Glazing crews must take panes of up to 800 kg from a stack or transport frame, carry them over rough ground and through buildings, and set them in walls or flat under canopies where no crane can reach. They need a self-propelled tracked manipulator that holds glass by vacuum. One person controls it, standing where the pane's edges can be seen.

It works outdoors, in rain and on wet glass, without exhaust. It charges from a 230 V socket and needs points for towing and lashing with ordinary shackles.

The maker builds special lifting machines. It has fabrication, machining and finishing shops, and the usual suppliers of castings, forgings, gears, mouldings, rubber, hydraulics and electrical equipment.

| Need | Target or limit |
|---|---|
| Yearly volume | 50 |
| Rated pane, upright | 800 kg, up to 0.85 m ahead of the tracks |
| Long reach, upright pane | 200 kg, 2.6 m ahead of the tracks |
| Flat pane overhead | 200 kg at 4.2 m |
| Pane attitude | Facing floor, wall or ceiling; 90° to either side; half a turn either way in its own plane |
| Fine sideways setting | 80 mm in all |
| Smallest pane held at full rating | 1,050 x 1,450 mm |
| Widest support across a pane | At least 1,600 mm |
| Width over chassis and tracks | 1,050 mm at most |
| Travelling length | 3,100 mm at most |
| Mass, fully equipped | 2,000 kg at most |
| Supply and drive | 25.6 V battery, 3 kW motor |
| Recharge | Within 10 hours |
| Vacuum failure, EN 13155 | Rated pane still held, with the standard's margin, after one vacuum supply is lost |

The designer's answer:

## What a heavy pane does to a narrow machine

The pane hangs 762 mm ahead of the tilt pivot. With 250 mm of extension it stands 2,482 mm ahead of the boom pivot, so it loads the lift with 800 x 9.81 x 2.482 = 19.5 kN m. Boom and head add about 5.5 kN m.

Three other cases govern:

- 200 kg at full reach, when the boom sections overlap least.
- An upright pane slewed sideways, which twists head and boom.
- A pane held face down and slewed, which hangs its weight on the slew drive.

## Choices that settle the layout

| Question | Chosen | Alternative, and why it loses |
|---|---|---|
| Balance | Rear ballast | Outriggers: the machine could not drive with a pane |
| Reach | Two extensions, 1,000 + 1,200 mm | One of 2,200: with 300 of overlap, its 2.5 m tube plus tip and head comes to about 3.5 m |
| Tilt | Cylinder, rocker and link | Cylinder straight on the 125 mm crank: over 147° its end lever is about 36 mm, and the pane asks 115 kN |
| Slew | Helical rotary actuator | Cylinder and crank: no lever left at the ends of 180° |
| Pump | Two stages | One stage: 14.4 l/min at 250 bar is 6 kW |
| Grip | Eight cups of 320 x 470 mm | Eight round ones of 310 mm: half the pull. Four larger ones: one leaking lip loses a quarter of the hold |

## A boom that folds up

The sections are S355 hollow tube with 6.35 mm walls, 165, 140 and 114 mm deep. At the second extension's mouth, the rated pane and head put about 12 kN m into the smallest tube. Its section modulus is some 69,000 mm³, which gives about 170 MPa.

Acetal pads guide the sections. At full stroke they lie 300 and 193 mm apart, and the upper and lower ones bear up to about 57 kN, an estimate to be tested. Steel keepers and tube ends take their drag. Stainless shims take up wear.

## Force at every axis

| Motion | Asked | Available at working pressure |
|---|---|---|
| Lift, two 63 mm cylinders | 25 kN m level | 47 kN m level, 38 at -30°, 34 at +50° |
| First extension, drawing in | 25 to 42 kN (estimate, friction 0.2 to 0.3) | 47 kN |
| Second extension, drawing in | 20 to 31 kN (estimate) | 31 kN |
| Tilt, boom at 50°, head 90° down from it | 74 kN for the pane, about 87 with the head | 95 kN |
| Slew, head tipped down and turned 90° sideways | 4.2 kN m for the pane, about 4.82 with the frame | 4.78 kN m |
| Side shift, carrying the pane's weight | 7.8 kN for the pane | 12.3 kN |
| Rotation, pane 150 mm off centre | 1.18 kN m | 1.26 kN m |
| Tracks, 2.5 t on a 20% slope | 4.8 kN for the slope alone | 17.5 kN |

The 40 mm boom pin carries about 70 kN on two bushes 40 mm long, or 22 MPa. The 25 mm pin at the tilt rod sees 95,000 / (2 x 491) = 97 MPa in shear.

Holding valves, spring brakes and the self-locking worm hold each axis when oil stops.

## Oil from 3 kW

Both pump stages, 4.2 and 2.1 cm³, deliver up to 100 bar. Above that the larger one runs free. Every axis keeps its force, but heavily loaded moves run at about a third of full speed.

## Holding wet glass

Each cup seals 304 x 454 mm, or 0.136 m² with its round corners. At 0.6 bar it pulls 8.14 kN. With dry glass's friction of 0.5 and a safety factor of two, that is about 207 kg upright, so the four cups of one circuit make 830 kg. Four round cups of 310 mm would hold that only without the factor. The cups sit 60 mm inward on their holders, as centred on the beams they would cover 1,110 mm and miss the smallest pane.

Wet glass may give half that friction, so the rating on it is to be tested. At half, eight cups carry 830 kg with the factor of two, but four only about 415 kg once a circuit is lost. So the lips need a rubber that tests at 0.5 on wet glass; whether one does is open.

Two circuits feed four cups each, two on either beam, so that each circuit alone pulls about the pane's middle. A check valve at every cup keeps a torn tube from venting any of them. Water traps protect tanks and pumps.

## Pieces and how they are made

Fifty machines a year suit cut plate, sawn tube and welding. Shapes are therefore flat or simply bent, with tabs, slots and round bosses that locate before welding. Most holes that must align are finished after it.

| Pieces | Material | Process |
|---|---|---|
| Column, track frames, linkage, head | S355 | Laser cut, drilled, welded |
| Boom tubes, collars, crossbar, cup beams | S355 hollow section | Sawn, drilled; collars milled |
| Tub | S235 | Laser cut, bent |
| Tank shell, cases, trays | DC01 sheet | Laser cut, bent |
| Linkage pins | 42CrMo4 | Turned, hardened, ground |
| Rollers, idlers | C45 | Turned; bearing seats ground |
| Sprockets | Wear steel, 450 HB | Laser cut, drilled |
| Ballast plates | S235 | Laser cut, chamfered, galvanised |
| Wear pads | Acetal | Laser cut; main pads coved |
| Hood, case lid | ABS | Vacuum formed with draft |

Bought complete are belts, hub drives, cylinders, actuator, slewing drive, pump, valves, battery, cups and energy chains.

## Ballast, hoses and assembly

The 54 ballast plates total about 665 kg. The largest weighs some 21 kg, so they go on by hand over three rods.

Hoses climb the column, run in steel pipes under two trays and follow the extensions in energy chains. One free loop, about 1,400 mm between two clamps, serves the rotating frame. It limits rotation to half a turn each way, which an encoder enforces.

The chassis is welded and coated first. Tracks, power pack and rear case follow. The boom is nested on a bench, pinned to the column and joined to its lift cylinders, then come ballast, linkage, head and cup frame. The mouth pads and their shims come out from the front, and grease through a side hatch tightens each belt.

## Verdicts

| Target | Verdict |
|---|---|
| 50 a year | Not shown: the processes chosen suit it, but shop hours and cost must be worked out |
| 800 kg at 0.85 m | Reach met, 0.98 m; tipping estimated at 1,180 kg, to be tested, as is the grip on wet glass |
| 200 kg at 2.6 m | Reach met, 2.93 m; tipping estimated at 233 kg, to be tested |
| 200 kg flat at 4.2 m | Height met, 4.8 m with the boom at 50°; load to be tested |
| Pane attitude | Partly met: tilt -97° to +50° against the boom, slew 90° each way, rotation 180° each way; slewing the rated pane sideways with the head tipped down is missed, by the sum at any thickness, until a larger actuator is fitted |
| Fine setting 80 mm | Met, 100 mm |
| Smallest pane | Met: cups cover 990 x 1,310 mm of its 1,050 x 1,450 |
| Widest support | Met, 1,810 mm against 1,600 |
| Width 1,050 mm | Met, 930 mm |
| Length 3,100 mm | Met, about 2,740 mm with the boom level |
| Mass 2,000 kg | Met: specified at 1,543 kg; my tally of pieces is about 1,768 kg, so it must be weighed |
| 25.6 V, 3 kW | Met: 25.6 V 200 Ah battery, 3,000 W pump motor |
| Recharge 10 hours | Met from a 230 V inlet: 200 Ah / 30 A = 6.7 hours, plus the final taper |
| One vacuum supply lost | Not shown yet. With dry friction taken as 0.5, the four cups left pull 4 x 8.14 = 32.6 kN, and 32,600 x 0.5 / 2 / 9.81 = 830 kg upright. On wet glass it is open: 830 kg is so little over the rating that pull tests on dry and wet glass must prove it, with grippier lips if they fall short, and release waits for them |
| Rough ground | Pull met, 17.5 kN against 4.8 on a 20% slope; tipping on slopes with a pane must be worked out |
| One operator, in sight of the edges | Open: the radio receiver is drawn, but its hand transmitter isn't in the model yet |
| Rain, no exhaust | No exhaust, as a battery drives it; hood and rear case need a spray test |
| Towing and lashing | Partly met: two front eyes have 30 mm shackle holes; their strength must be worked out and rear lashing eyes added |

Four more weak spots remain:

- Slew falls about 1% short with the rated pane when the head is tipped down and turned sideways, and a thick pane, whose centre lies further out, asks still more. A larger actuator must take its place, sized for the thickest rated pane. Yoke and bracket must grow with it, as the bracket's screws hold only 4.9 kN m by friction, and the tilt cylinder's pull must be checked for the heavier head. The model has none of these three larger parts yet, and release waits for them.
- Dry pads use most of the first extension cylinder's pull, and at a friction of 0.3 nearly all of the second's. Unless trials with dry pads show less drag, the second cylinder needs a larger bore before release.
- Empty, drawn in and raised to 50°, the machine would tip backward on a slope of about 6° (estimate). The controller therefore limits lifting, drawing in and driving. It also stops any move that brings a loaded machine near tipping forward, reckoned from lift pressure, strokes and slope, with a reserve set by the tipping tests: at full reach about 233 kg is enough to tip it.
- The 1,615 mm crossbar is wider than the chassis. Slewed sideways, the cups still stand 536 mm off centre, so the cup frame must come off for doors under about 1 m. With a pane on it cannot, so the buyer must still say how narrow the doors are.

design.py (build123d, millimetres) builds the pieces and their assembly, and ends with product, the parts list, where each made piece names the folder of its shop programs. Its other words: bodies: what moves as one, the first standing still; joins: how the copies of a body hold; joints: a tree, each at 0 in the pose drawn; stops: copies that meet at the end of a range; loops: pins that close a linkage; couples: gears, screws, belts and cables; rolls: how it runs on the floor; springs: their two ends; cables: drawn only; order: each copy with the way it comes from, and how far; show: about six seconds of the product at work; comes_out: pulls right out; along: threaded on before the wire is fixed; bends: pressed aside as the other moves; carries: the load of its use; yearly: how many are made in a year; spec: the ratings, loads, sizes and flows of such a product; drives: what moves each axis; tools: tool points with their payload; unit: two parts of one bought reducer or screw. Part 1 of 6:

FILE: design.py
"""Tracked glazing robot for 800 kg: hydraulic lift, two extensions, tilt, slew, side shift and rotation, with eight vacuum cups."""

import math
from contextlib import contextmanager
from functools import cache

from build123d import *

# x runs rearward, y to the robot's right, z up. Angles about y raise the nose.

# ---- Stock plate ----
T2, T3, T5, T6, T8, T10, T13, T16, T19 = 1.9, 3.04, 4.76, 6.35, 7.94, 9.53, 12.7, 15.88, 19.05
CLEAR = {3: 3.4, 4: 4.5, 5: 5.5, 6: 6.6, 8: 9, 10: 11, 12: 13.5, 16: 17.5}  # clearance holes
PITCH = {3: 0.5, 4: 0.7, 5: 0.8, 6: 1, 8: 1.25, 10: 1.5, 12: 1.75, 16: 2, 20: 2.5}
WASHERS = {5: (5.3, 15, 1.2), 6: (6.4, 18, 1.6)}  # ISO 7093: bore, outside, thickness
WELD_PLAY, TUBE_PLAY = 0.35, 0.8  # a cut hole is so much larger than the boss or tab, or the raw tube, that is welded into it
TOOLING_HOLE = CLEAR[6]  # two screws hold a wide plate down while its edges are broken
G14, G14_PITCH = 13.16, 1.337  # pipe thread G1/4, ISO 228

# ---- Pose and ranges ----
LIFT, OUT_1, OUT_2, TILT, SLEW, ROLL, BEAM_Y = 0.8, 1000, 625, 0.5, 1.5, 6, 320
LIFT_RANGE, SLEW_RANGE, OUTER_STROKE, INNER_STROKE, SHIFT_STROKE = (-30, 50), (-90, 90), 1000, 1200, 100
TILT_RANGE = (-97, 50)  # against the boom; with the lift, the cups look straight down and straight up
OIL_BAR, RELIEF_BAR, PUSH_BAR, ORBIT_BAR = 250, 280, 160, (100, 120)  # pushing the boom out and the rotation have relief valves of their own
TILT_BAR, TILT_PUSH_BAR = (220, 240), 200  # working and port relief pressure on the tilt cylinder's pull, and port relief on its push
PUMP_CM3, UNLOAD_BAR = (4.2, 2.1), 100  # the pump's two stages; above that pressure the larger one runs free

# ---- Tracks: rubber belt 180 x 72 x 43 ----
BELT_W, BELT_PITCH, BELT_LINKS, TEETH = 180, 72, 43, 12
TRACK_Y, AXLE_Z, WHEEL_R, TREAD = 375, 165, 125, 16
PITCH_R = TEETH * BELT_PITCH / (2 * math.pi)
WHEEL_X = (BELT_LINKS - TEETH) * BELT_PITCH / 4
FRAME_GAP, FRAME_X, FRAME_Z = 124, (-565, 410), (88, 245)  # the frame is welded on dummy axles, which set its gap
FRAME_TOP_X, FRAME_TOP_Z = -405, FRAME_Z[1] - 4
TIE_X, TIE_Z = (-420, -300), FRAME_Z[0] + 4  # behind the idler's recoil, and above the belt's guides
ROLLER_X, ROLLER_Z, ROLLER_D, ROLLER_L, ROLLER_RIM, ROLLER_WAIST = (-180, 72, 324), 99.5, 120, 116, 22, 70  # they press 0.5 into the rubber
ROLLER_BEARING, IDLER_BEARING = (25, 52, 15), (35, 80, 21)  # bore, outside and width of a 6205-2RS and a 6307-2RS
SEAT_FIT, AXLE_FIT = -0.02, 0.01  # N7, k5
ROLLER_BORE, IDLER_BORE, ROLLER_SPACER_D, IDLER_SPACER_D, AXLE_PLAY = 44.45, 50, 31.75, 44.45, 0.4
IDLER_RIM, IDLER_HUB_D, IDLER_HUB_L, IDLER_RELIEF = 22, 100, 92, (70, 2)  # its bearings stand far apart for the side loads of a skid turn
FORK_W, FORK_H, FORK_BACK_X, FORK_HEAD = 123, 60, -405, (92, 66)
RAIL_X, RAIL_W, RAIL_TABS, RAIL_TAB = (-540, -266), 14, (-470, -290), 20
RAIL_Z = FORK_H / 2 + 0.5 + T10 / 2
TRACK_SPRING_D, TRACK_SPRING_WIRE, TRACK_SPRING_L, TRACK_SPRING_FREE, TRACK_SPRING_Z = 88, 17, 200, 236, 188  # 12 kN as fitted, 19 kN on the stop
RECOIL, STOP_TUBE_D, STOP_TUBE_WALL = 20, 44.45, 4.7
TENSION_ROD, TENSION_ROD_L, SPRING_SEAT_X = 16, 280, FORK_BACK_X + TRACK_SPRING_L
ADJUSTER_L, ADJUSTER_BODY, ADJUSTER_VALVE, ADJUSTER_LEAN = 160, 120, 100, 15  # as set, 40 out of its 60
BULKHEAD_X, BULKHEAD_Z = SPRING_SEAT_X + T13 + ADJUSTER_L, 128
HATCH, HATCH_SIZE, HATCH_SCREWS = (-160, 205), (165, 66), 135
HATCH_WINDOW = (HATCH_SCREWS - 30, HATCH_SIZE[1] - 20)
TRACK_TOOLING = [(x, AXLE_Z) for x in (-430, 430)]  # in the inner plate
DRIVE_PILOT, DRIVE_FLANGE, DRIVE_CIRCLE, DRIVE_SCREWS, SPROCKET_SCREWS = 140, 192, 168, 8, 9
DRIVE_LOBE_R, DOUBLER_LEDGE, SOCKET_ROOM = 104, 6, 32

# ---- Chassis ----
TUB_X, TUB_Y, TUB_Z, TUB_BEND = (-680, 446), 250, (95, 295), 8
FLOOR_Z = TUB_Z[0] + T6
CROSS_X, CROSS_Z, CROSS, CROSS_WALL, CROSS_R = (-300, 230), 177, (63.5, 101.6), T6, 12.7
REAR_PORT, REAR_PORT_D = (190, 255), 64  # hoses and cables leave the tub here
DRAINS, DRAIN_D = [(x, y) for x in (CROSS_X[0], 400) for y in (-200, 0, 200)], 20  # rain out and cooling air in
TOW_EYE, TOW_Y = (-745, 275), 200
FRONT_TOOLING = [(y, 220) for y in (-TOW_Y, TOW_Y)]  # the tow eyes cover them
HOOD_SCREW_X, SHOULDER_SCREW_X, COVER_SCREW_Z, EAR_Z = (-150, 260), (375, 425), 343, 355
HOOD_WALL, HOOD_Z, HOOD_X = 3, 296, (-694, 345)
HOOD_TOP = (382, 456, 503, 534, 556, 570, 579, 585, 588)  # the crown line, at even steps from nose to tail
HOOD_CROWN, HOOD_SHOULDER, HOOD_STEP, HOOD_FLANK, HOOD_LIP = 10, 32, 8, 18, 305
HOOD_BAND = (316, 4.5)  # height at the nose, and slope
SCOOP, SCOOP_SIZE, SCOOP_R = -400, (235, 150), 20
CHEVRON_PITCH, CHEVRON_W, CHEVRON_R = 75, 32, 9
SHOULDER_X, SHOULDER_Y, SHOULDER_Z, SHOULDER_R = (347, 453), 145, 580, 38
PIVOT = (775, 1146)
COLUMN_Y = 56.6
COLUMN_FRONT, COLUMN_REAR = ((500, 340), (722, 1105)), ((640, 300), (831, 985))
COLUMN_TOOLING = [(410, 230), (660, 540)]  # in the tub, and under the ballast arm
LIFT_FOOT, LIFT_EYE, LIFT_Y, LIFT_EYE_W = (355, 165), (-299, 22), 106, 40
LIFT_BARREL, LIFT_STROKE, LIFT_CLOSED, LIFT_SLEEVE = 523, 390, 861, 333

# ---- Pins, bosses and bushes ----
BIG_PIN, HEAD_PIN, PIN_PLAY = 40, 25, 0.04
BIG_BUSH, HEAD_BUSH, GUIDE_BUSH = (40, 44, 40), (25, 28, 25), (35, 39, 20)  # wrapped bushes, ISO 3547
PIVOT_BOSS_D, LIFT_BOSS_D, HEAD_BOSS_D = 69.85, 63.5, 44.45
LIFT_PIN, LIFT_FILLET, LIFT_EYE_D = 50, 2.5, 78  # 80 MPa at the shoulder with the rated pane
LIFT_BOSS_L, LIFT_PIN_L = 2 * LIFT_Y - LIFT_EYE_W - 1, 2 * LIFT_Y + LIFT_EYE_W + 1
CAP_T, BIG_CAP_D, CAP_D, CAP_SCREW, CAP_THREAD = 8, 63.5, 44.45, 10, 21
NIPPLE, CRANK_NIPPLE_TURN = 6, 60  # grease nipples M6, DIN 71412

# ---- Ballast and rear case ----
ARM_Y = COLUMN_Y + T13
ARM_TOOLING = [(720, 420), (1080, 250)]  # behind the ballast
TALL_PLATES, LONG_PLATES, PLATE_PITCH = 16, 11, T13 + 0.14  # a side, with their zinc
BALLAST_RODS, BALLAST_ROD_D = ((781, 532), (727, 479), (990, 202)), 28.575
BALLAST_Y = ARM_Y + (TALL_PLATES + LONG_PLATES) * PLATE_PITCH
BALLAST_HOLE, BALLAST_ROD_L, CLIP_WIRE, CLIP_Y, CLIP_STEP = 29, 2 * round(BALLAST_Y + 21), 4, BALLAST_Y + 2.5, 7
GRIP_SLOT = (115, 28)
CASE_X, CASE_Y, CASE_Z, CASE_LEAN, CASE_BEND = (838, 1195), 264, (280, 615), 12, 4
CASE_SCREW_X = (872, 1150)
LID_Z, LID_WALL, LID_SCREW_X, LID_SCREW_Z = (593, 690), 3, (900, 1200), 604
VAC_TANK, VAC_PUMP, CHARGER = (920, 170), (1095, 170), (1012, 0)
INLET_Z, INLET_HOLE, INLET_SCREWS = 540, (27.5, 31.5), 36  # fused inlet C14, IEC 60320
EARTH_Y, EARTH_BOSS_D, EARTH_RING_T, SPRING_WASHER = 70, 20, 0.75, (6.8, 11.8, 1.6)
ISOLATOR_AT, ISOLATOR_HOLE, ISOLATOR_SCREWS, ISOLATOR_POLES, ISOLATOR_DEEP = (-100, -90), 50, (54, 54), 30, 52  # from the inlet
GAUGE_Y, TRAP_X, TRAP_DRAIN_D = 170, 90, 9

# ---- Under the hood ----
BATTERY_X, BATTERY = -507, (325, 430, 199)
POWER_PACK_X, POWER_PACK_Y, MOTOR_D, MOTOR_Z = -187, -70, 150, 88
TANK_X, TANK_Y, TANK_H, TANK_FOOT_X, TANK_FOOT_Y = (-102, 188), 225, 140, (-60, 146), 150
TANK_Z = FLOOR_Z + T13
TANK_RIM, TANK_SCREW_OUT, GASKET_T, GASKET_SQUEEZE = (16, 6), 9, 2, 0.3  # the rim stands out from the walls, and in
TANK_TOP = TANK_Z + TANK_H + 2 * T10 + GASKET_T - GASKET_SQUEEZE
TANK_DRAIN, DRAIN_PLUG, DRAIN_BOSS_D = (43, -190), 16, 36
TANK_PORT, FILTER_HOLE = 22, 62
BANK, FILTER, FILLER, STRAINER, BASE_SENSOR = (43, -42), (142, 165), (30, 180), (-55, 170), (165, -100)
BANK_SECTIONS, BANK_PITCH = 8, 30
PANEL_X, PANEL_Y, PANEL_Z = (-600, -305), 225, FLOOR_Z + BATTERY[2]
PANEL_TOP = PANEL_Z + T10
CONTROL, INVERTER, CONTACTOR, FUSE, RECEIVER = (-395, -95), (-385, 110), (-545, 150), (-545, 50), (-545, -105)
CONTROL_BOX, CONTROL_GLANDS = (150, 190, 70), [22 * k for k in range(-3, 4)]
BOARD, BOARD_LIFT, BOARD_HOLE, BOARD_PLUG_X = (110, 150, 1.6), 10, 3.2, 40
BOARD_SCREWS = [(x, y) for x in (-50, 50) for y in (-70, 0, 70)]
# Each unit's fixing holes about its own middle
BATTERY_FEET, PANEL_FEET, MOTOR_FEET = (250, 360), (150, 408), (100, 140)
BANK_FEET, FILTER_FEET = (70, 308), (0, 88)
CONTROL_FEET, INVERTER_FEET, CONTACTOR_FEET, FUSE_FEET, RECEIVER_FEET = (0, 206), (104, 150), (0, 66), (0, 84), (0, 146)
VAC_TANK_FEET, VAC_PUMP_FEET, CHARGER_FEET = (0, 80), (110, 0), (220, 0)

# ---- Switch box on the column ----
SWITCH_BOX, SWITCH_BOX_WALL, SWITCH_BOX_AT, SWITCH_BOX_LEAN = (203.2, 101.6, 112), 3, (690, 820), 14
SWITCH_HOLE, STOP_X, SWITCH_X, LAMP_STEP, SOUNDER_AT = 22.5, -45, (25, 70), 37, (12, 40)  # holes to IEC 60947-5-1
SWITCH_BOX_SCREWS, SWITCH_RIM, SWITCH_DRAIN_X, SWITCH_DRAIN_D = ((66, -28), (-15, -28)), 14, 91, 4
SWITCH_COVER_SCREWS = [(x, y) for x in (-93, 0, 93) for y in (-43, 43)]
SWITCH_COVER_Z, SEALING_WASHER = SWITCH_BOX[2] + T6 + GASKET_T - GASKET_SQUEEZE, (5.3, 10, 1)

# ---- Boom, about its pivot ----
BOOM_Z, BOOM_WALL, TUBE_R = 178, T6, 9.5
OUTER, MID, INNER = (133.35, 165.1), (107.95, 139.7), (82.55, 114.3)  # width and depth
OUTER_X, MID_X, INNER_TAIL = (-1045, 265), (-1140, 263), 261  # retracted; at full stroke the first extension's pads lie 300 apart, the second's 193
COLLAR, COLLAR_WALL = {OUTER: (146.05, 184.15), MID: OUTER}, {OUTER: 9.525, MID: T13}
COLLAR_L, COLLAR_LAP, COLLAR_PLAY = 90, 25, 0.3
MOUTH_PAD_T, THIN_PAD_T, TAIL_PAD_T, PAD_SHIM_T = 11.1, T8, 6.05, 1.21  # under 0.4 of play a side: tail pads are milled to their own tubes, and mouth pads shimmed as they wear
SIDE_PAD, PAD_SCREWS, PAD_HOLE, PAD_RISE = (56, 44), 28, 8.5, 25
MOUTH_PAD_L, TAIL_PAD_L, TAIL_PAD_SCREWS, COVE_R = 64.5, 64, (36, 40), 9.525
MOUTH_KEEPER, MOUTH_KEEPER_X, MOUTH_KEEPER_R, NOTCH_PLAY = (20, 48), 12, 2, 0.25  # from the mouth; it lies in a notch of the pad and its shim
TAIL_PAD_X, KEEPER_W, KEEPER_T, KEEPER_PLAY = 41, 8, 3.42, 0.1  # from the tail; a tail pad lies between two welded keepers
ROOF_X, STUD_PLATE_X, STUD_PLATE_Z = (OUTER_X[0] + COLLAR_LAP, -620), (115, 255), (106, 196)
TIP = (-1470, 150)  # the tilt pivot, retracted
CRADLE_X = -570
BELLY_X = (-565, -120)
CANISTER_X, CANISTER_Z, CANISTER_D, CANISTER_FEET = (-665, -345), 27, 84, (120, 98)
SLOPE_SENSOR_X, SLOPE_SENSOR_FEET = -175, (0, 62)
SENSOR_LOOP_X, SENSOR_LOOP_Y, SENSOR_LOOP_Z = -70, -52, (18, 68)  # its lead turns close to the pivot, between the cradle plates
RAM_Y, RAM_Z, RAM_X = 120, 151, (185, -1160)
RAM_PIN, RAM_BALL_W, RAM_EYE_D, RAM_EYE_W = 40, 28, 92, 23  # ball eyes with spherical plain bearings GE 40, ISO 12240
RAM_STUD_D, RAM_STUD_CHAMFER, RAM_FILLET, RAM_SPACER_D, RAM_SPACER_L = 63.5, 3, 3, 57.15, 4
OUTER_BORE, OUTER_ROD, OUTER_BARREL, OUTER_NOSE = 60, 35, 70, 52
INNER_BORE, INNER_ROD, INNER_BARREL, INNER_NOSE = 50, 30, 60, 46
RAM_SADDLE_X, SADDLE_H, SADDLE_SCREWS, SADDLE_EAR, SADDLE_GAP = -1040, 108, 92, 14, 5
INNER_RAM_X, INNER_RAM_Z, MOUNT_X, MOUNT_GUSSET_Y = 225, 310, -1143, 39  # the rod's pin is taken from the tilt pivot
RAM_FLANGE, RAM_FLANGE_T, RAM_FLANGE_SCREWS = (88, 68), 14, (66, 46)
CHAIN_Y, CHAIN_W, CHAIN_H, CHAIN_PITCH, CHAIN_R, CHAIN_PIN = 125, 80, 32, 46, 64, 13
TRAY_X, TRAY_Z, TRAY_LIP, TRAY_BEND = (-900, 255), 225, 21, 3
TRAY_W = 2 * (CHAIN_Y - OUTER[0] / 2)
SUPPORT_X, SUPPORT_Z, SUPPORT_W = (-1185, -1110), 268, 94
CHAIN_FOOT_X, CHAIN_BEND_X = -872, -545
PIPE_X, PIPE_Z, PIPE_D, PIPE_WALL, PIPE_PITCH, PIPES = (-920, 190), 209, 7.938, 1.2, 27, 4  # a spanner goes between the unions
PIPE_CLAMP_X, PIPE_CLAMP, TRAY_SCREWS = (-700, 80), (30, 102), 2 * PIPE_PITCH

# ---- Boom tip and tilt linkage, about the tilt pivot ----
NECK_Y, NECK_X, NOSE_R, THROAT_R = INNER[0] / 2, 260, 34, 120
NECK_VENT = 8  # vents the room behind the nose plate while it is welded shut
ROCKER_PIVOT, TILT_FOOT = (160, 0), (685, 286)
ROCKER_LINK, ROCKER_ROD, ROCKER_W, LINK_L, LINK_W, CRANK, CRANK_ANGLE = 270, 330, 64, 270, 60, 125, 30
LINK_Y, ROCKER_Y, CHEEK_Y = 61.6, 75.3, 27.3  # inner faces
ROCKER_PLAY = (0.5, 0.4)  # to the boss and to the cap, as each rocker's plate may be rolled 0.8 thicker
WIDE_BOSS_L, ROCKER_PIN_L = 2 * (ROCKER_Y - ROCKER_PLAY[0]), 2 * (ROCKER_Y + T19 + ROCKER_PLAY[1])
TILT_CLOSED, TILT_STROKE, TILT_BARREL, TILT_TUBE = 467, 335, 432, 90
RECESS_X, RECESS_Z, RECESS_DEEP, RECESS_CORNER, RECESS_FILLET = (NECK_X, TILT_FOOT[0] - 24), 210, 5, 12, 3  # room for the barrel in each gooseneck's inner face
DECK_X, DECK_Y, DECK_Z = (250, 545), (NECK_Y + T19, CHAIN_Y + SUPPORT_W / 2 + 6), 179
CHAIN_HEAD_X, CHAIN_HOOD_H, HANGER_X, HANGER = 505, 42, 495, (30, 100)
BRACKET_X, BRACKET_Y, BRACKET_Z = -122, 78, (-88, 30)
BRACKET_SCREW, BRACKET_SCREW_Y, BRACKET_SCREW_Z, BRACKET_THREAD = 16, 62, (-69, 11), 28  # the heads stand 10 clear of the cheeks, for their welds
DOWEL, DOWEL_FIT, DOWEL_SEAT, DOWEL_HOLE, DOWEL_VENT, REAM_STOCK = (16, 40), 0.015, 11.5, 29, 8, 0.5  # m6, shut in between two blind holes
DOWEL_SLOT = (17, 16.05)  # the second seat is a slot that points at the first, so the flange goes on whatever its holes' pitch
SLEW_X, YOKE_Z, YOKE_R, YOKE_CIRCLE, YOKE_SCREWS = -226, 92, 72, 116, 8
YOKE_SHIM = 0.46  # chosen at assembly to fill the welded yoke
ACTUATOR_D = 174
ACTUATOR_PISTON, ACTUATOR_STROKE, ACTUATOR_EFFICIENCY = (150, 60), 54, 0.75  # its ring piston travels so far in half a turn

# ---- Shift box and rotator, about the slew axis ----
BOX_X, BOX_Y, BOX_Z = (-222, -108), 108, 118
GUIDE_X, GUIDE_Z, GUIDE_D, GUIDE_ROD_D = -180, 79, 35, 34.925
SHIFT_RAM_X, SHIFT_RAM_SCREWS, SHIFT_ROD, BOX_PLUG_X = -150, 96, 20, -206
CARRIAGE_X, CARRIAGE_Y, CARRIAGE_Z = -230, 55, 108
RING_X = CARRIAGE_X - T16
RING_R, RING_CIRCLE, HOUSING_CIRCLE, ROTATOR_R, ROTATOR_L = 101.5, 176, 200, 125, 72
WORM_X, WORM_Z, WORM_R, WORM_Y, WORM_RATIO = RING_X - 39, -122, 20, 118, 73
HUB_X = RING_X - ROTATOR_L

# ---- Cup frame ----
BAR, BAR_L, BAR_WALL, BAR_R = 63.5, 1615, T5, 9
BAR_X = HUB_X - T13 - BAR / 2
SLEEVE, SLEEVE_L, SLEEVE_WALL = 76.2, 90, 5.9
BEAM, BEAM_L, BEAM_WALL, BEAM_R = 60.325, 1110, 3, 9  # 55 MPa under a flat rated pane
BEAM_X = BAR_X - BAR / 2 - SLEEVE_WALL - BEAM / 2
BEAM_FAR, STOP_BOLT = 730, 10
INDEX_HOLE, INDEX_STEPS, LOCK_TURNS = 10.5, 5, 3
GUSSET_L, GUSSET_Y = 220, 20
HOLDER, HOLDER_L = 73.025, 70
HOLDER_X = BEAM_X - BEAM / 2 - SLEEVE_WALL
CUP_PITCH, CUP_H, CUP_STUDS, CUP_STUD_L, CUP_PORT = 330, 30, (72, 94), 40, 88
CUP_PLATE, CUP_PLATE_R, CUP_LIP, CUP_IN = (250, 400), 25, 35, 60  # the lip stands out from the plate all round, and the cup sits inward of its beam to fit the smallest pane
CUP_PLATE_T, CUP_STUD_THREAD = 16, 13
CUP_SPRING_D, CUP_SPRING_WIRE, CUP_SPRING_FREE = 45, 4.5, 50
CUP_X = HOLDER_X - CUP_STUD_L
COVER_T, COVER_Z, HEM_IN, ELASTIC = 1, 4, 9, (8, 7, 1)  # hem and elastic begin so far outside the cup's plate; then the elastic's width and thickness, as stretched
CLAMP_PAD, BEAM_PAD, LEVER_STUD, LOCK_SCREW, LOCK_DOG = (36, 26), (40, 30), 25, 16, (10, 5)
MANIFOLD, MANIFOLD_H, MANIFOLD_Y, MANIFOLD_SCREWS = 44.45, 34, 125, 15

# ---- The deep hose loop, which hangs free between two clamps ----
LOOP_D, LOOP_CLAMP, LOOP_CLAMP_SCREWS, CLAMP_COVER_T = 38, (30, 71, 58), (0, 52), 3  # DIN 3015-1, group 5
LOOP_BRACKET, LOOP_BRACKET_END = (38, 120), 36  # from the clamp's middle to the free end
NOSE_CLAMP_AT = (180, 124, -NOSE_R - LOOP_BRACKET[0] / 2)  # about the tilt pivot, under the right rocker
FRAME_CLAMP_AT = (BAR_X + (BAR + LOOP_BRACKET[0]) / 2, 195, -55)  # behind the crossbar, as near the rotation's axis as the shift box's corners allow

SIDES = (-1, 1)
UP, DOWN, FRONT, REAR = (0, 0, 1), (0, 0, -1), (-1, 0, 0), (1, 0, 0)
FOOT = (Align.CENTER, Align.CENTER, Align.MIN)
HANG = (Align.CENTER, Align.CENTER, Align.MAX)


# ---- Geometry worked out from the sizes ----
def sin(degrees):
    return math.sin(math.radians(degrees))


def cos(degrees):
    return math.cos(math.radians(degrees))


def tan(degrees):
    return math.tan(math.radians(degrees))


def middle(ends):
    return (ends[0] + ends[1]) / 2


def span(ends):
    return abs(ends[1] - ends[0])


def heading(a, b):
    return math.degrees(math.atan2(b[1] - a[1], b[0] - a[0]))


def polar(radius, degrees, about=(0, 0)):
    return about[0] + radius * cos(degrees), about[1] + radius * sin(degrees)


def grid(size, about=(0, 0)):
    """The corners of a hole pattern; two holes where one side is nil."""
    return sorted({(about[0] + i * size[0] / 2, about[1] + j * size[1] / 2) for i in SIDES for j in SIDES})


def ring(diameter, count, start=0):
    return [polar(diameter / 2, start + 360 * k / count) for k in range(count)]


def linkage(tilt):
    """The crank pin, the link's upper pin and the rod's pin at that tilt."""
    crank = polar(CRANK, 180 - CRANK_ANGLE - tilt)
    reach = math.dist(ROCKER_PIVOT, crank)
    swing = heading(ROCKER_PIVOT, crank) % 360 - math.degrees(math.acos((reach**2 + ROCKER_LINK**2 - LINK_L**2) / (2 * reach * ROCKER_LINK)))
    return crank, polar(ROCKER_LINK, swing, ROCKER_PIVOT), polar(ROCKER_ROD, swing, ROCKER_PIVOT)


CRANK_PIN, LINK_PIN, ROD_PIN = linkage(TILT)
CRANK_EYE = linkage(0)[0]
LIFT_TOP = polar(math.hypot(*LIFT_EYE), heading((0, 0), LIFT_EYE) - LIFT, PIVOT)
COLUMN_GAP = 2 * (COLUMN_Y - T13)
FORK_GAP = FORK_W - 2 * T10
CASE_TAIL = CASE_X[1] + span(CASE_Z) * tan(CASE_LEAN)
STOP_BOLT_Y = (BEAM_Y - SLEEVE_L / 2 - 8, BEAM_FAR + SLEEVE_L / 2 + 8)
CUP_Z = [CUP_PITCH * (k - 1.5) for k in range(4)]
HOLDER_STOP_Z = CUP_Z[-1] + HOLDER_L / 2 + 7
INNER_FRONT = TIP[0] + ROCKER_PIVOT[0] + 30


# ---- Sketches that many pieces use ----
def outline(*corners):
    """A polygon; a corner with a third number is rounded to that radius."""
    with BuildSketch() as sketch:
        Polygon(*(c[:2] for c in corners), align=None)
        for corner in corners:
            if len(corner) == 3:
                fillet(sketch.vertices().sort_by_distance((*corner[:2], 0))[0], corner[2])
    face = sketch.sketch.face()
    return face if face.normal_at().Z > 0 else -face


def wrapped(*discs):
    """The outline that runs anticlockwise round discs (x, y, radius); a negative radius is a hollow, none a sharp corner."""
    discs = [(*d, 0)[:3] for d in discs]
    runs = []
    for a, b in zip(discs, discs[1:] + discs[:1]):
        side = heading(a, b) - 90 - math.degrees(math.asin((b[2] - a[2]) / math.dist(a[:2], b[:2])))
        runs.append((polar(a[2], side, a), polar(b[2], side, b)))
    with BuildSketch() as sketch:
        with BuildLine():
            for (start, end), (after, _) in zip(runs, runs[1:] + runs[:1]):
                Line(start, end)
                if math.dist(end, after) > 1e-6:
                    TangentArc(end, after, tangent=Vector(end) - Vector(start))
        make_face()
    return sketch.sketch


def holes(spots, diameter):
    """Round holes in the sketch that is open."""
    with Locations(*spots):
        Circle(diameter / 2, mode=Mode.SUBTRACT)


def box_section(width, depth, wall, radius):
    with BuildSketch() as sketch:
        RectangleRounded(width, depth, radius)
        RectangleRounded(width - 2 * wall, depth - 2 * wall, radius - wall, mode=Mode.SUBTRACT)
    return sketch.sketch


def folded(corners, thickness, radius):
    """The section of a bent sheet whose outer face runs anticlockwise through the corners."""
    ways = [heading(a, b) for a, b in zip(corners, corners[1:])]
    turns = [0, *((b - a + 180) % 360 - 180 for a, b in zip(ways, ways[1:])), 0]
    inside = [polar(thickness / cos(turn / 2), way + turn / 2 + 90, c) for c, way, turn in zip(corners, ways[:1] + ways, turns)]
    outer = [corners[0], *((*c, radius + thickness) for c in corners[1:-1]), corners[-1]]
    inner = [inside[0], *((*c, radius) for c in inside[1:-1]), inside[-1]]
    return outline(*outer, *inner[::-1])


def aim(point, z, x=None):
    """A place at point whose z axis looks along z."""
    return Location(Plane(origin=point, x_dir=x, z_dir=z))


def bore(place, diameter, depth):
    """A hole from a place down its z axis, in the part that is open."""
    with Locations(place):
        Cylinder(diameter / 2, depth, align=HANG, mode=Mode.SUBTRACT)


def blind_thread(place, size, depth):
    """A blind tapped hole: the thread, three pitches more of core hole, and the drill's point."""
    core, deep = size - PITCH[size], depth + 3 * PITCH[size]
    bore(place, size, depth)
    bore(place, core, deep)
    with Locations(place * Pos(0, 0, -deep)):
        Cone(0, core / 2, core / 2 / tan(59), align=HANG, mode=Mode.SUBTRACT)


def rod(place, diameter, length, mode=Mode.ADD):
    """A round from a place up its z axis, in the part that is open."""
    with Locations(place):
        Cylinder(diameter / 2, length, align=FOOT, mode=mode)


def block(x, y, z, radius=0, mode=Mode.ADD):
    """A box between limits, with its upright edges rounded, in the part that is open."""
    with BuildSketch(Plane.XY.offset(min(z)), mode=Mode.PRIVATE) as plan:
        with Locations((middle(x), middle(y))):
            RectangleRounded(span(x), span(y), radius) if radius else Rectangle(span(x), span(y))
    extrude(Pos(0, 0, min(z)) * plan.sketch_local, amount=span(z), mode=mode)


def both(half):
    return -half, half


# ======== Track frames and wheels, about the middle plane of a track ========
def track_side():
    """What the inner and outer plates share: the web, a lobe round each roller's axle and slots for the rails."""
    with BuildSketch() as sketch:
        add(outline((FRAME_X[0], FRAME_Z[0], 12), (FRAME_X[1], FRAME_Z[0], 12), (FRAME_X[1], FRAME_Z[1], 12), (FRAME_X[0], FRAME_Z[1], 12)))
        with Locations(*((x, ROLLER_Z) for x in ROLLER_X)):
            Circle(24)
        holes([(x, ROLLER_Z) for x in ROLLER_X], CLEAR[12])
        with Locations(*((x, AXLE_Z + s * RAIL_Z) for x in RAIL_TABS for s in SIDES)):
            Rectangle(RAIL_TAB + WELD_PLAY, T10 + WELD_PLAY, mode=Mode.SUBTRACT)
    return sketch.sketch


def make_track_outer_plate():
    with BuildPart() as plate:
        with BuildSketch(Plane.XZ):
            add(track_side())
            with Locations(HATCH):
                RectangleRounded(*HATCH_WINDOW, 10, mode=Mode.SUBTRACT)  # reaches the adjuster's grease valve
            holes(grid((HATCH_SCREWS, 0), HATCH), 8)
        extrude(amount=T8 / 2, both=True)
    return plate.part


def drive_holes():
    holes([(WHEEL_X, AXLE_Z)], DRIVE_PILOT + WELD_PLAY)
    holes([(WHEEL_X + x, AXLE_Z + z) for x, z in ring(DRIVE_CIRCLE, DRIVE_SCREWS, 22.5)], CLEAR[10])


def make_track_inner_plate():
    with BuildPart() as plate:
        with BuildSketch(Plane.XZ):
            add(track_side())
            add(wrapped((FRAME_X[1] - 20, FRAME_Z[0]), (WHEEL_X, AXLE_Z, DRIVE_LOBE_R), (FRAME_X[1] - 20, FRAME_Z[1])))
            drive_holes()
            holes(TRACK_TOOLING, TOOLING_HOLE)
        extrude(amount=T8 / 2, both=True)
    return plate.part


def make_drive_doubler():  # carries the hub drive's moment forward to the rear cross beam
    beam, low, high = CROSS_X[1] + CROSS[0] / 2, FRAME_Z[0] + DOUBLER_LEDGE, FRAME_Z[1] - DOUBLER_LEDGE
    with BuildPart() as plate:
        with BuildSketch(Plane.XZ):
            add(wrapped((beam, low), (FRAME_X[1] - 20, low), (WHEEL_X, AXLE_Z, DRIVE_LOBE_R - DOUBLER_LEDGE), (FRAME_X[1] - 20, high), (beam, high)))
            drive_holes()
            holes([(ROLLER_X[-1], ROLLER_Z)], SOCKET_ROOM)
        extrude(amount=T13 / 2, both=True)
    return plate.part


def make_track_top():
    with BuildPart() as plate:
        with BuildSketch():
            Rectangle(FRAME_X[1] - 14 - FRAME_TOP_X, FRAME_GAP, align=(Align.MIN, Align.CENTER))
        extrude(amount=-T6)
    return plate.part


def make_track_tie():  # boxes the frame under the idler's fork, so that a skid turn does not spread its plates
    with BuildPart() as plate:
        with BuildSketch():
            Rectangle(span(TIE_X), FRAME_GAP)
        extrude(amount=T8)
    return plate.part


def make_track_hatch():
    with BuildPart() as plate:
        with BuildSketch():
            RectangleRounded(*HATCH_SIZE, 6)
            holes(grid((HATCH_SCREWS, 0)), CLEAR[8])
        extrude(amount=T3)
    return plate.part


def make_idler_rail():
    with BuildPart() as rail:
        with BuildSketch():
            with Locations((middle(RAIL_X), -RAIL_W / 2)):
                Rectangle(span(RAIL_X), RAIL_W)
            with Locations(*((x, 0) for x in RAIL_TABS)):
                Rectangle(RAIL_TAB, 2 * (T8 - 1))
        extrude(amount=T10 / 2, both=True)
    return rail.part


def make_bulkhead():
    with BuildPart() as plate:
        with BuildSketch(Plane.YZ):
            with Locations((0, BULKHEAD_Z)):
                Rectangle(FRAME_GAP, FRAME_TOP_Z - T6 - BULKHEAD_Z, align=(Align.CENTER, Align.MIN))
            holes([(0, TRACK_SPRING_Z)], CLEAR[12])
        extrude(amount=T13)
    return plate.part


def make_fork_cheek():
    with BuildPart() as cheek:
        with BuildSketch(Plane.XZ):
            add(wrapped((FORK_BACK_X + 6, -FORK_H / 2), (FORK_BACK_X + 6, FORK_H / 2), (-WHEEL_X, 0, FORK_H / 2)))
            holes([(-WHEEL_X, 0)], IDLER_BEARING[0] + AXLE_PLAY)
        extrude(amount=T10 / 2, both=True)
    return cheek.part


def make_fork_back():
    with BuildPart() as back:
        with BuildSketch(Plane.YZ):
            Rectangle(FORK_GAP, FORK_H)
            Rectangle(*FORK_HEAD, align=(Align.CENTER, Align.MIN))  # the spring bears on it, between the rails
            holes([(0, TRACK_SPRING_Z - AXLE_Z)], TENSION_ROD)
        extrude(amount=-T16)
    return back.part


def make_stop_tube():
    """It guides the track spring, and meets the spring's seat when the idler has given way."""
    with BuildPart() as tube:
        Cylinder(STOP_TUBE_D / 2, TRACK_SPRING_L - RECOIL, align=FOOT)
        Hole(STOP_TUBE_D / 2 - STOP_TUBE_WALL)
    return tube.part


def make_spring_seat():
    """The rod's nut draws it against the spring on the bench, so the preload does not depend on how the belt is set."""
    with BuildPart() as seat:
        Cylinder(TRACK_SPRING_D / 2, T13, align=FOOT)
        Hole(CLEAR[TENSION_ROD] / 2)
    return seat.part


def make_track_adjuster():  # its piston is drawn in one with it, as set
    """It stands on the bulkhead, z = 0. Grease pumped into the valve, which looks along x, drives the idler forward."""
    valve = aim((28, 0, ADJUSTER_VALVE), REAR)
    with BuildPart() as adjuster:
        rod(Pos(), 60, ADJUSTER_BODY)
        rod(Pos(), 45, ADJUSTER_L)
        block((24, 36), both(9), (18, ADJUSTER_VALVE + 10))
        rod(valve, 14, 18)
        rod(valve, 6.5, 28)
        bore(Pos(0, 0, ADJUSTER_L), 32, RECOIL + 20)  # the piston is hollow for the nut and the rod
        bore(Pos(0, 0, ADJUSTER_L), CLEAR[TENSION_ROD], RECOIL + 56)
        rod(Pos(), 12, 18, Mode.SUBTRACT)
    return adjuster.part


def coil(diameter, wire, length):
    """The room that a compression spring takes as fitted."""
    with BuildPart() as spring:
        Cylinder(diameter / 2, length, align=FOOT)
        Hole(diameter / 2 - wire)
    return spring.part


def make_track_spring():
    """On its stop it sees 700 MPa of plain torsion, where a hardened and preset bar of this size bears about 850."""
    return coil(TRACK_SPRING_D, TRACK_SPRING_WIRE, TRACK_SPRING_L)


def wheel_bore(length, bearing, through, relief=None):
    """From one end of a wheel to the other: a bearing's seat at each end, with a relief behind it that clears the seal."""
    seat, floor = (bearing[1] + SEAT_FIT) / 2, length / 2 - bearing[2]
    behind = [(relief[0] / 2, floor), (relief[0] / 2, floor - relief[1]), (through / 2, floor - relief[1])] if relief else [(through / 2, floor)]
    half = [(seat + 0.5, length / 2), (seat, length / 2 - 0.5), (seat, floor), *behind]
    return half + [(r, -z) for r, z in half[::-1]]


def make_roller():
    r, end, inner = ROLLER_D / 2, ROLLER_L / 2, ROLLER_L / 2 - ROLLER_RIM
    half = [(ROLLER_WAIST / 2, inner), (r, inner), (r, end - 2), (r - 2, end)]
    with BuildPart() as roller:
        with BuildSketch(Plane.XZ):
            add(outline(*half, *wheel_bore(ROLLER_L, ROLLER_BEARING, ROLLER_BORE), *((a, -z) for a, z in half[::-1])))
        revolve(axis=Axis.Z)
    return roller.part


def make_idler():
    half = [(WHEEL_R, IDLER_RIM / 2 - 2), (WHEEL_R - 2, IDLER_RIM / 2), (IDLER_HUB_D / 2 + 4, IDLER_RIM / 2), (IDLER_HUB_D / 2, IDLER_RIM / 2 + 4), (IDLER_HUB_D / 2, IDLER_HUB_L / 2 - 1), (IDLER_HUB_D / 2 - 1, IDLER_HUB_L / 2)]
    with BuildPart() as idler:
        with BuildSketch(Plane.XZ):
            add(outline(*half, *wheel_bore(IDLER_HUB_L, IDLER_BEARING, IDLER_BORE, IDLER_RELIEF), *((r, -z) for r, z in half[::-1])))
        revolve(axis=Axis.Z)
    return idler.part


def pin(diameter, length, thread=CAP_SCREW):
    """A ground pin, chamfered, and tapped at both ends if it has a thread."""
    with BuildPart() as part:
        Cylinder(diameter / 2, length)
        chamfer(part.edges().filter_by(GeomType.CIRCLE), 1)
        for s in SIDES if thread else ():
            blind_thread(aim((0, 0, s * length / 2), (0, 0, s)), thread, CAP_THREAD)
    return part.part


def make_roller_axle():
    return pin(ROLLER_BEARING[0] + AXLE_FIT, FRAME_GAP, 12)


def make_idler_axle():
    return pin(IDLER_BEARING[0] + AXLE_FIT, FORK_W, None)


def spacer(outside, axle, length):
    with BuildPart() as part:
        Cylinder(outside / 2, length, align=FOOT)
        Hole((axle + AXLE_PLAY) / 2)
    return part.part


def make_roller_spacer():
    return spacer(ROLLER_SPACER_D, ROLLER_BEARING[0], (FRAME_GAP - ROLLER_L) / 2)


def make_idler_spacer():
    return spacer(IDLER_SPACER_D, IDLER_BEARING[0], (FORK_GAP - IDLER_HUB_L) / 2)


def make_sprocket():
    tooth = wrapped((WHEEL_R - 6, -19), (WHEEL_R + 15, 0, 7), (WHEEL_R - 6, 19))
    with BuildPart() as sprocket:
        with BuildSketch():
            Circle(WHEEL_R)
            with PolarLocations(0, TEETH):
                add(tooth)
            holes([(0, 0)], DRIVE_PILOT + WELD_PLAY)
            holes(ring(DRIVE_CIRCLE, SPROCKET_SCREWS), CLEAR[10])
        extrude(amount=T19 / 2, both=True)
    return sprocket.part


def on_belt(distance):
    """The place on the belt's inner face that far from its rear end, going over the top: x along the belt, z outward."""
    run, arc = 2 * WHEEL_X, math.pi * PITCH_R
    lap, s = divmod(distance + arc / 2, run + arc)
    turn = math.degrees(min(s, arc) / PITCH_R) - 90
    x, z = polar(WHEEL_R, turn, (WHEEL_X - max(s - arc, 0), 0))
    return Rot(0, 180 * lap, 0) * aim((x, 0, z), (cos(turn), 0, sin(turn)), (-sin(turn), 0, cos(turn)))


def make_belt():
    depth = AXLE_Z - WHEEL_R
    grooves = [Pos(0, 0, depth - TREAD) * Solid.extrude(outline((-15, s * 6), (15, s * 6), (48, s * 95), (14, s * 95)), (0, 0, 2 * TREAD)) for s in SIDES]
    guide = Solid.extrude(Plane.XZ * outline((-17, 3), (17, 3), (8, -22), (-8, -22)), (0, 18, 0))
    window = Solid.make_box(40, 24, 60).moved(Pos(-20, -12, -10))
    links = [k * BELT_PITCH for k in range(BELT_LINKS)]
    with BuildPart() as belt:
        with BuildSketch(Plane.XZ):
            SlotCenterToCenter(2 * WHEEL_X, 2 * AXLE_Z)
        extrude(amount=BELT_W / 2, both=True)
        chamfer(belt.edges().group_by(Axis.Y)[0] + belt.edges().group_by(Axis.Y)[-1], 9)
        with BuildSketch(Plane.XZ):
            SlotCenterToCenter(2 * WHEEL_X, 2 * WHEEL_R)
        extrude(amount=BELT_W, both=True, mode=Mode.SUBTRACT)
        add([on_belt(s + k * BELT_PITCH / 2) * groove for s in links for k, groove in enumerate(grooves)], mode=Mode.SUBTRACT)
        add([on_belt(s) * window for s in links], mode=Mode.SUBTRACT)
        add([on_belt(s + BELT_PITCH / 2) * Pos(0, y, 0) * guide for s in links for y in (-32, 14)])
    return belt.part


def make_hub_drive_case():
    """z points outward from the sprocket's middle plane."""
    seat = -FRAME_GAP / 2
    with BuildPart() as case:
        rod(Pos(0, 0, seat), DRIVE_FLANGE, 16)
        rod(Pos(0, 0, seat - 14), DRIVE_PILOT, 14)
        rod(Pos(0, 0, seat - 78), 124, 64)  # brake and motor
        block(both(46), both(40), (seat - 112, seat - 78), 8)  # valve plate
        rod(Pos(0, 0, seat), 96, 100)  # spindle with the planets
        for x, y in ring(DRIVE_CIRCLE, DRIVE_SCREWS, 22.5):
            bore(Pos(x, y, seat + 16), 10, 16)
    return case.part


def make_hub_drive_hub():
    with BuildPart() as hub:
        rod(Pos(0, 0, -45), DRIVE_PILOT, 107)
        chamfer(hub.edges().group_by(Axis.Z)[-1], 4)
        rod(Pos(0, 0, -T19 / 2 - 16), DRIVE_FLANGE, 16)
        rod(Pos(0, 0, -45), 96.1, 83.1, Mode.SUBTRACT)
        for x, y in ring(DRIVE_CIRCLE, SPROCKET_SCREWS):
            bore(Pos(x, y, -T19 / 2), 10, 16)
        for x, y in ring(76, 2):
            bore(Pos(x, y, 62), 14, 2)  # oil plugs
    return hub.part


# ======== Chassis and column, where they stand ========
TUB_FOLD = [(-TUB_Y, EAR_Z), (-TUB_Y, TUB_Z[0]), (TUB_Y, TUB_Z[0]), (TUB_Y, EAR_Z)]
TANK_FEET = [(x, s * TANK_FOOT_Y) for x in TANK_FOOT_X for s in SIDES]
FLOOR_SCREWS = grid(BATTERY_FEET, (BATTERY_X, 0)) + grid(MOTOR_FEET, (POWER_PACK_X, POWER_PACK_Y)) + TANK_FEET


def cross_beam_hole():
    """The beam lies on its lower edge."""
    with BuildSketch() as hole:
        with Locations((0, TUBE_PLAY / 2)):
            RectangleRounded(*(v + TUBE_PLAY for v in CROSS), CROSS_R)
    return hole.sketch

def make_tub():
    with BuildPart() as tub:
        with BuildSketch(Plane.YZ.offset(TUB_X[0])):
            add(folded(TUB_FOLD, T6, TUB_BEND))
        extrude(amount=span(TUB_X))
        with BuildSketch(Plane.XZ):  # the sides are cut down, but for an ear at each cover screw
            with Locations((middle(TUB_X), TUB_Z[1])):
                Rectangle(span(TUB_X), 100, align=(Align.CENTER, Align.MIN))
            with Locations(*((x, TUB_Z[1]) for x in HOOD_SCREW_X)):
                Rectangle(50, 200, mode=Mode.SUBTRACT)
            with Locations((middle(SHOULDER_X), TUB_Z[1])):
                Rectangle(span(SHOULDER_X) - 6, 200, mode=Mode.SUBTRACT)
            with Locations(*((x, COVER_SCREW_Z) for x in HOOD_SCREW_X + SHOULDER_SCREW_X)):
                Circle(3)
            with Locations(*((x, CROSS_Z) for x in CROSS_X)):
                add(cross_beam_hole())
        extrude(amount=TUB_Y, both=True, mode=Mode.SUBTRACT)
        for x, y in FLOOR_SCREWS:
            bore(Pos(x, y, FLOOR_Z), CLEAR[8], T6)
        for x, y in DRAINS:
            bore(Pos(x, y, FLOOR_Z), DRAIN_D, T6)
        bore(Pos(*TANK_DRAIN, FLOOR_Z), DRAIN_BOSS_D + 8, T6)  # under the oil tank's plug
    return tub.part


def make_front_plate():
    with BuildPart() as plate:
        with BuildSketch(Plane.YZ):
            add(outline((-TUB_Y, TUB_Z[0], TUB_BEND + T6), (TUB_Y, TUB_Z[0], TUB_BEND + T6), (TUB_Y, TUB_Z[1]), (-TUB_Y, TUB_Z[1])))
            holes(FRONT_TOOLING, TOOLING_HOLE)
        extrude(amount=-T10)
    return plate.part


def make_tow_eye():
    root = TUB_X[0] - T10
    with BuildPart() as eye:
        with BuildSketch(Plane.XZ):
            add(wrapped((root, 170), (root, 268), (root - 13, 280, -10), (*TOW_EYE, 28), (root - 28, 200)))
            holes([TOW_EYE], 30)
        extrude(amount=T13 / 2, both=True)
    return eye.part


def make_rear_plate():
    top = SHOULDER_Z - T2 - 1
    with BuildPart() as plate:
        with BuildSketch(Plane.YZ):
            add(outline((COLUMN_Y, TUB_Z[0]), (TUB_Y, TUB_Z[0], TUB_BEND + T6), (TUB_Y - 0.5, top, SHOULDER_R), (SHOULDER_Y, top, 3), (SHOULDER_Y, TUB_Z[1], 10), (COLUMN_Y, TUB_Z[1])))
            holes([REAR_PORT], REAR_PORT_D)
        extrude(amount=T6 / 2, both=True)
    return plate.part


def make_cross_beam():
    with BuildPart() as beam:
        extrude(Plane.XZ * box_section(*CROSS, CROSS_WALL, CROSS_R), amount=TRACK_Y - FRAME_GAP / 2 - T8, both=True)
    return beam.part


SWITCH_BOX_AT_COLUMN = aim((SWITCH_BOX_AT[0], -COLUMN_Y, SWITCH_BOX_AT[1]), (0, -1, 0), (cos(SWITCH_BOX_LEAN), 0, -sin(SWITCH_BOX_LEAN)))


def make_column_side():
    """Its toe grips the rear cross beam, which with the rear plates takes the boom's moment into the tub."""
    screws = [(SWITCH_BOX_AT_COLUMN * Pos(x, y, 0)).position for x, y in SWITCH_BOX_SCREWS]
    toe, instep = CROSS_X[1] - 15, 248
    with BuildPart() as side:
        with BuildSketch(Plane.XZ):
            add(wrapped((toe, FLOOR_Z), (600, FLOOR_Z), COLUMN_REAR[0], COLUMN_REAR[1], (*PIVOT, 48), COLUMN_FRONT[1], COLUMN_FRONT[0], (TUB_X[1], TUB_Z[1]), (LIFT_FOOT[0], instep + 60, -60), (toe, instep)))
            with Locations((CROSS_X[1], CROSS_Z)):
                add(cross_beam_hole(), mode=Mode.SUBTRACT)
            holes([PIVOT], PIVOT_BOSS_D + WELD_PLAY)
            holes([LIFT_FOOT], LIFT_BOSS_D + WELD_PLAY)
            holes([(p.X, p.Z) for p in screws], 6)
            holes(COLUMN_TOOLING, TOOLING_HOLE)
        extrude(amount=T13 / 2, both=True)
    return side.part


def make_column_diaphragm():  # carries the rear plates on through the column
    with BuildPart() as plate:
        with BuildSketch(Plane.YZ):
            Rectangle(COLUMN_GAP, TUB_Z[1] - FLOOR_Z, align=(Align.CENTER, Align.MIN))
        extrude(amount=T6)
    return plate.part


COLUMN_WEB_L = 705


def make_column_web():
    with BuildPart() as web:
        with BuildSketch():
            Rectangle(COLUMN_WEB_L, COLUMN_GAP, align=(Align.MIN, Align.CENTER))
        extrude(amount=T6 / 2, both=True)
    return web.part


def boss(outside, inside, length):
    with BuildPart() as part:
        Cylinder(outside / 2, length)
        Hole(inside / 2)
        chamfer(part.edges().filter_by(GeomType.CIRCLE), 1)
    return part.part


def make_pivot_boss():
    return boss(PIVOT_BOSS_D, BIG_BUSH[1], OUTER[0] - 1)


def make_lift_trunnion():
    with BuildPart() as trunnion:
        Cylinder(LIFT_BOSS_D / 2, LIFT_BOSS_L)
        chamfer(trunnion.edges().filter_by(GeomType.CIRCLE), 1)
        Cylinder((LIFT_PIN - PIN_PLAY) / 2, LIFT_PIN_L)
        fillet(trunnion.edges().filter_by(GeomType.CIRCLE).group_by(SortBy.RADIUS)[0].sort_by(Axis.Z)[1:3], LIFT_FILLET)
        chamfer(trunnion.edges().group_by(Axis.Z)[0] + trunnion.edges().group_by(Axis.Z)[-1], 1)
        for s in SIDES:
            blind_thread(aim((0, 0, s * LIFT_PIN_L / 2), (0, 0, s)), CAP_SCREW, CAP_THREAD)
    return trunnion.part


def make_pivot_pin():
    return pin(BIG_PIN - PIN_PLAY, OUTER[0] + 2 * T13)


def cap(diameter):
    with BuildPart() as part:
        Cylinder(diameter / 2, CAP_T, align=FOOT)
        chamfer(part.edges().group_by(Axis.Z)[-1], 1.5)
        with Locations((0, 0, CAP_T)):
            CounterSinkHole(CLEAR[CAP_SCREW] / 2, 1.12 * CAP_SCREW, counter_sink_angle=90)
    return part.part


def make_big_cap():
    return cap(BIG_CAP_D)


def make_pin_cap():
    return cap(CAP_D)


# ======== Ballast and rear case ========
def make_ballast_arm():
    with BuildPart() as arm:
        with BuildSketch(Plane.XZ):
            add(outline((535, 195, 10), (720, 190, 200), (900, 163, 200), (1015, 163, 40), (1180, 255, 10), (1180, CASE_Z[0]), (CASE_X[0] - 10, CASE_Z[0], 8), (CASE_X[0] - 10, 578, 30), (640, 578, 10)))
            holes(BALLAST_RODS, BALLAST_HOLE)
            holes(ARM_TOOLING, TOOLING_HOLE)
        extrude(amount=T13 / 2, both=True)
        for x in CASE_SCREW_X:
            blind_thread(Pos(x, 0, CASE_Z[0]), 6, 16)
    return arm.part


def make_long_ballast():
    with BuildPart() as plate:
        with BuildSketch(Plane.XZ):
            add(outline((502, 392, 6), (700, 362, 450), (968, 168, 10), (1004, 168, 30), (1200, 252, 15), (1275, 572, 6), (592, 590, 6)))
            holes(BALLAST_RODS, BALLAST_HOLE)
            with Locations((976, 545)):
                SlotOverall(*GRIP_SLOT, mode=Mode.SUBTRACT)
        extrude(amount=T13 / 2, both=True)
    return plate.part


def make_tall_ballast():
    with BuildPart() as plate:
        with BuildSketch(Plane.XZ):
            add(outline((502, 392, 6), (600, 378, 100), (825, 490, 15), (825, 688, 6), (635, 688, 6)))
            holes(BALLAST_RODS[:2], BALLAST_HOLE)
            with Locations((722, 648)):
                SlotOverall(*GRIP_SLOT, mode=Mode.SUBTRACT)
        extrude(amount=T13 / 2, both=True)
    return plate.part


def make_ballast_rod():
    with BuildPart() as part:
        Cylinder(BALLAST_ROD_D / 2, BALLAST_ROD_L)
        chamfer(part.edges().filter_by(GeomType.CIRCLE), 2)
        for s in SIDES:
            bore(aim((BALLAST_ROD_D / 2, 0, s * CLIP_Y), (1, 0, 0)), CLIP_WIRE + 0.5, BALLAST_ROD_D)
            bore(aim((0, BALLAST_ROD_D / 2, s * (CLIP_Y + CLIP_STEP)), (0, 1, 0)), CLIP_WIRE + 0.5, BALLAST_ROD_D)  # for a thicker stack
    return part.part


def make_r_clip():
    """Its straight leg lies along x in the rod's cross hole, with its loop toward +x."""
    grip, loop, bend, high = (BALLAST_ROD_D + CLIP_WIRE) / 2 + 0.05, 14, 8, 17
    knee = math.sqrt((grip + bend) ** 2 - high**2)
    back = knee + math.sqrt((bend + loop) ** 2 - (high - loop) ** 2)
    f, g = loop / (loop + bend), grip / (grip + bend)
    with BuildPart() as clip:
        with BuildLine() as wire:
            Line((-32, 0), (back, 0))
            arc = TangentArc((back, 0), (back + f * (knee - back), loop + f * (high - loop)), tangent=(1, 0))
            for end in ((g * knee, g * high), (-g * knee, g * high), (-knee - 6, high - 5)):
                arc = TangentArc(arc @ 1, end, tangent=arc % 1)
        with BuildSketch(Plane.YZ.offset(-32)):
            Circle(CLIP_WIRE / 2)
        sweep(path=wire.line)
    return clip.part


CASE_FOLD = [(CASE_X[0], CASE_Z[1]), (CASE_X[0], CASE_Z[0]), (CASE_X[1], CASE_Z[0]), (CASE_TAIL, CASE_Z[1])]
CASE_FEET = [p for s in SIDES for feet, (x, y) in ((VAC_TANK_FEET, VAC_TANK), (VAC_PUMP_FEET, VAC_PUMP)) for p in grid(feet, (x, s * y))] + grid(CHARGER_FEET, CHARGER)
CASE_SCREWS = [(x, s * (COLUMN_Y + T13 / 2)) for x in CASE_SCREW_X for s in SIDES]
CASE_PORT, CASE_PORT_D = (105, 335), 50
INLET = aim((CASE_X[1] + (INLET_Z - CASE_Z[0]) * tan(CASE_LEAN), 0, INLET_Z), (cos(CASE_LEAN), 0, -sin(CASE_LEAN)), (0, 1, 0))
EARTH_SEAT, ISOLATOR_SEAT = INLET * aim((EARTH_Y, 0, -T3 - T10), DOWN, FRONT), INLET * Pos(*ISOLATOR_AT, -T3)


def make_case():
    with BuildPart() as case:
        with BuildSketch(Plane.XZ):
            add(folded(CASE_FOLD, T3, CASE_BEND))
        extrude(amount=CASE_Y - T3, both=True)
        for x, y in CASE_FEET + CASE_SCREWS:
            bore(Pos(x, y, CASE_Z[0] + T3), CLEAR[6], T3)
        for s in SIDES:
            bore(aim((CASE_X[0], s * CASE_PORT[0], CASE_PORT[1]), (-1, 0, 0)), CASE_PORT_D, T3)
        with BuildSketch(Plane.XY.offset(CASE_Z[0])):  # air for the charger and pumps
            with Locations(*((CHARGER[0], s * y) for y in (90, 235) for s in SIDES)):
                SlotOverall(120, 8)
        extrude(amount=T3, mode=Mode.SUBTRACT)
        for s in SIDES:  # the traps' drain tubes
            bore(Pos(VAC_TANK[0], s * (VAC_TANK[1] - TRAP_X), CASE_Z[0] + T3), TRAP_DRAIN_D, T3)
        with BuildSketch(Plane(INLET)):  # mains inlet, vacuum gauges and battery isolator
            RectangleRounded(*INLET_HOLE, 2)
            with Locations(*grid((2 * GAUGE_Y, 0))):
                Circle(SWITCH_HOLE / 2)
            with Locations(*grid((INLET_SCREWS, 0))):
                Circle(CLEAR[3] / 2)
            with Locations(ISOLATOR_AT):
                Circle(ISOLATOR_HOLE / 2)
            with Locations(*grid(ISOLATOR_SCREWS, ISOLATOR_AT)):
                Circle(CLEAR[5] / 2)
        extrude(amount=-T3, mode=Mode.SUBTRACT)
    return case.part


def make_earth_boss():
    """Welded to the case and masked from the paint, it gives the mains earth a bare face that does not rust."""
    with BuildPart() as part:
        Cylinder(EARTH_BOSS_D / 2, T10, align=HANG)
        Hole(3)
    return part.part


def make_case_side():
    with BuildPart() as side:
        with BuildSketch(Plane.XZ):
            add(outline(CASE_FOLD[0], *((*c, CASE_BEND + T3) for c in CASE_FOLD[1:3]), CASE_FOLD[3]))
            holes([(x, LID_SCREW_Z) for x in LID_SCREW_X], CLEAR[5])
        extrude(amount=T3 / 2, both=True)
    return side.part


def make_nut_pad():
    with BuildPart() as pad:
        with BuildSketch():
            RectangleRounded(30, 20, 3)
            holes([(0, 0)], 5)
        extrude(amount=-T6)
    return pad.part
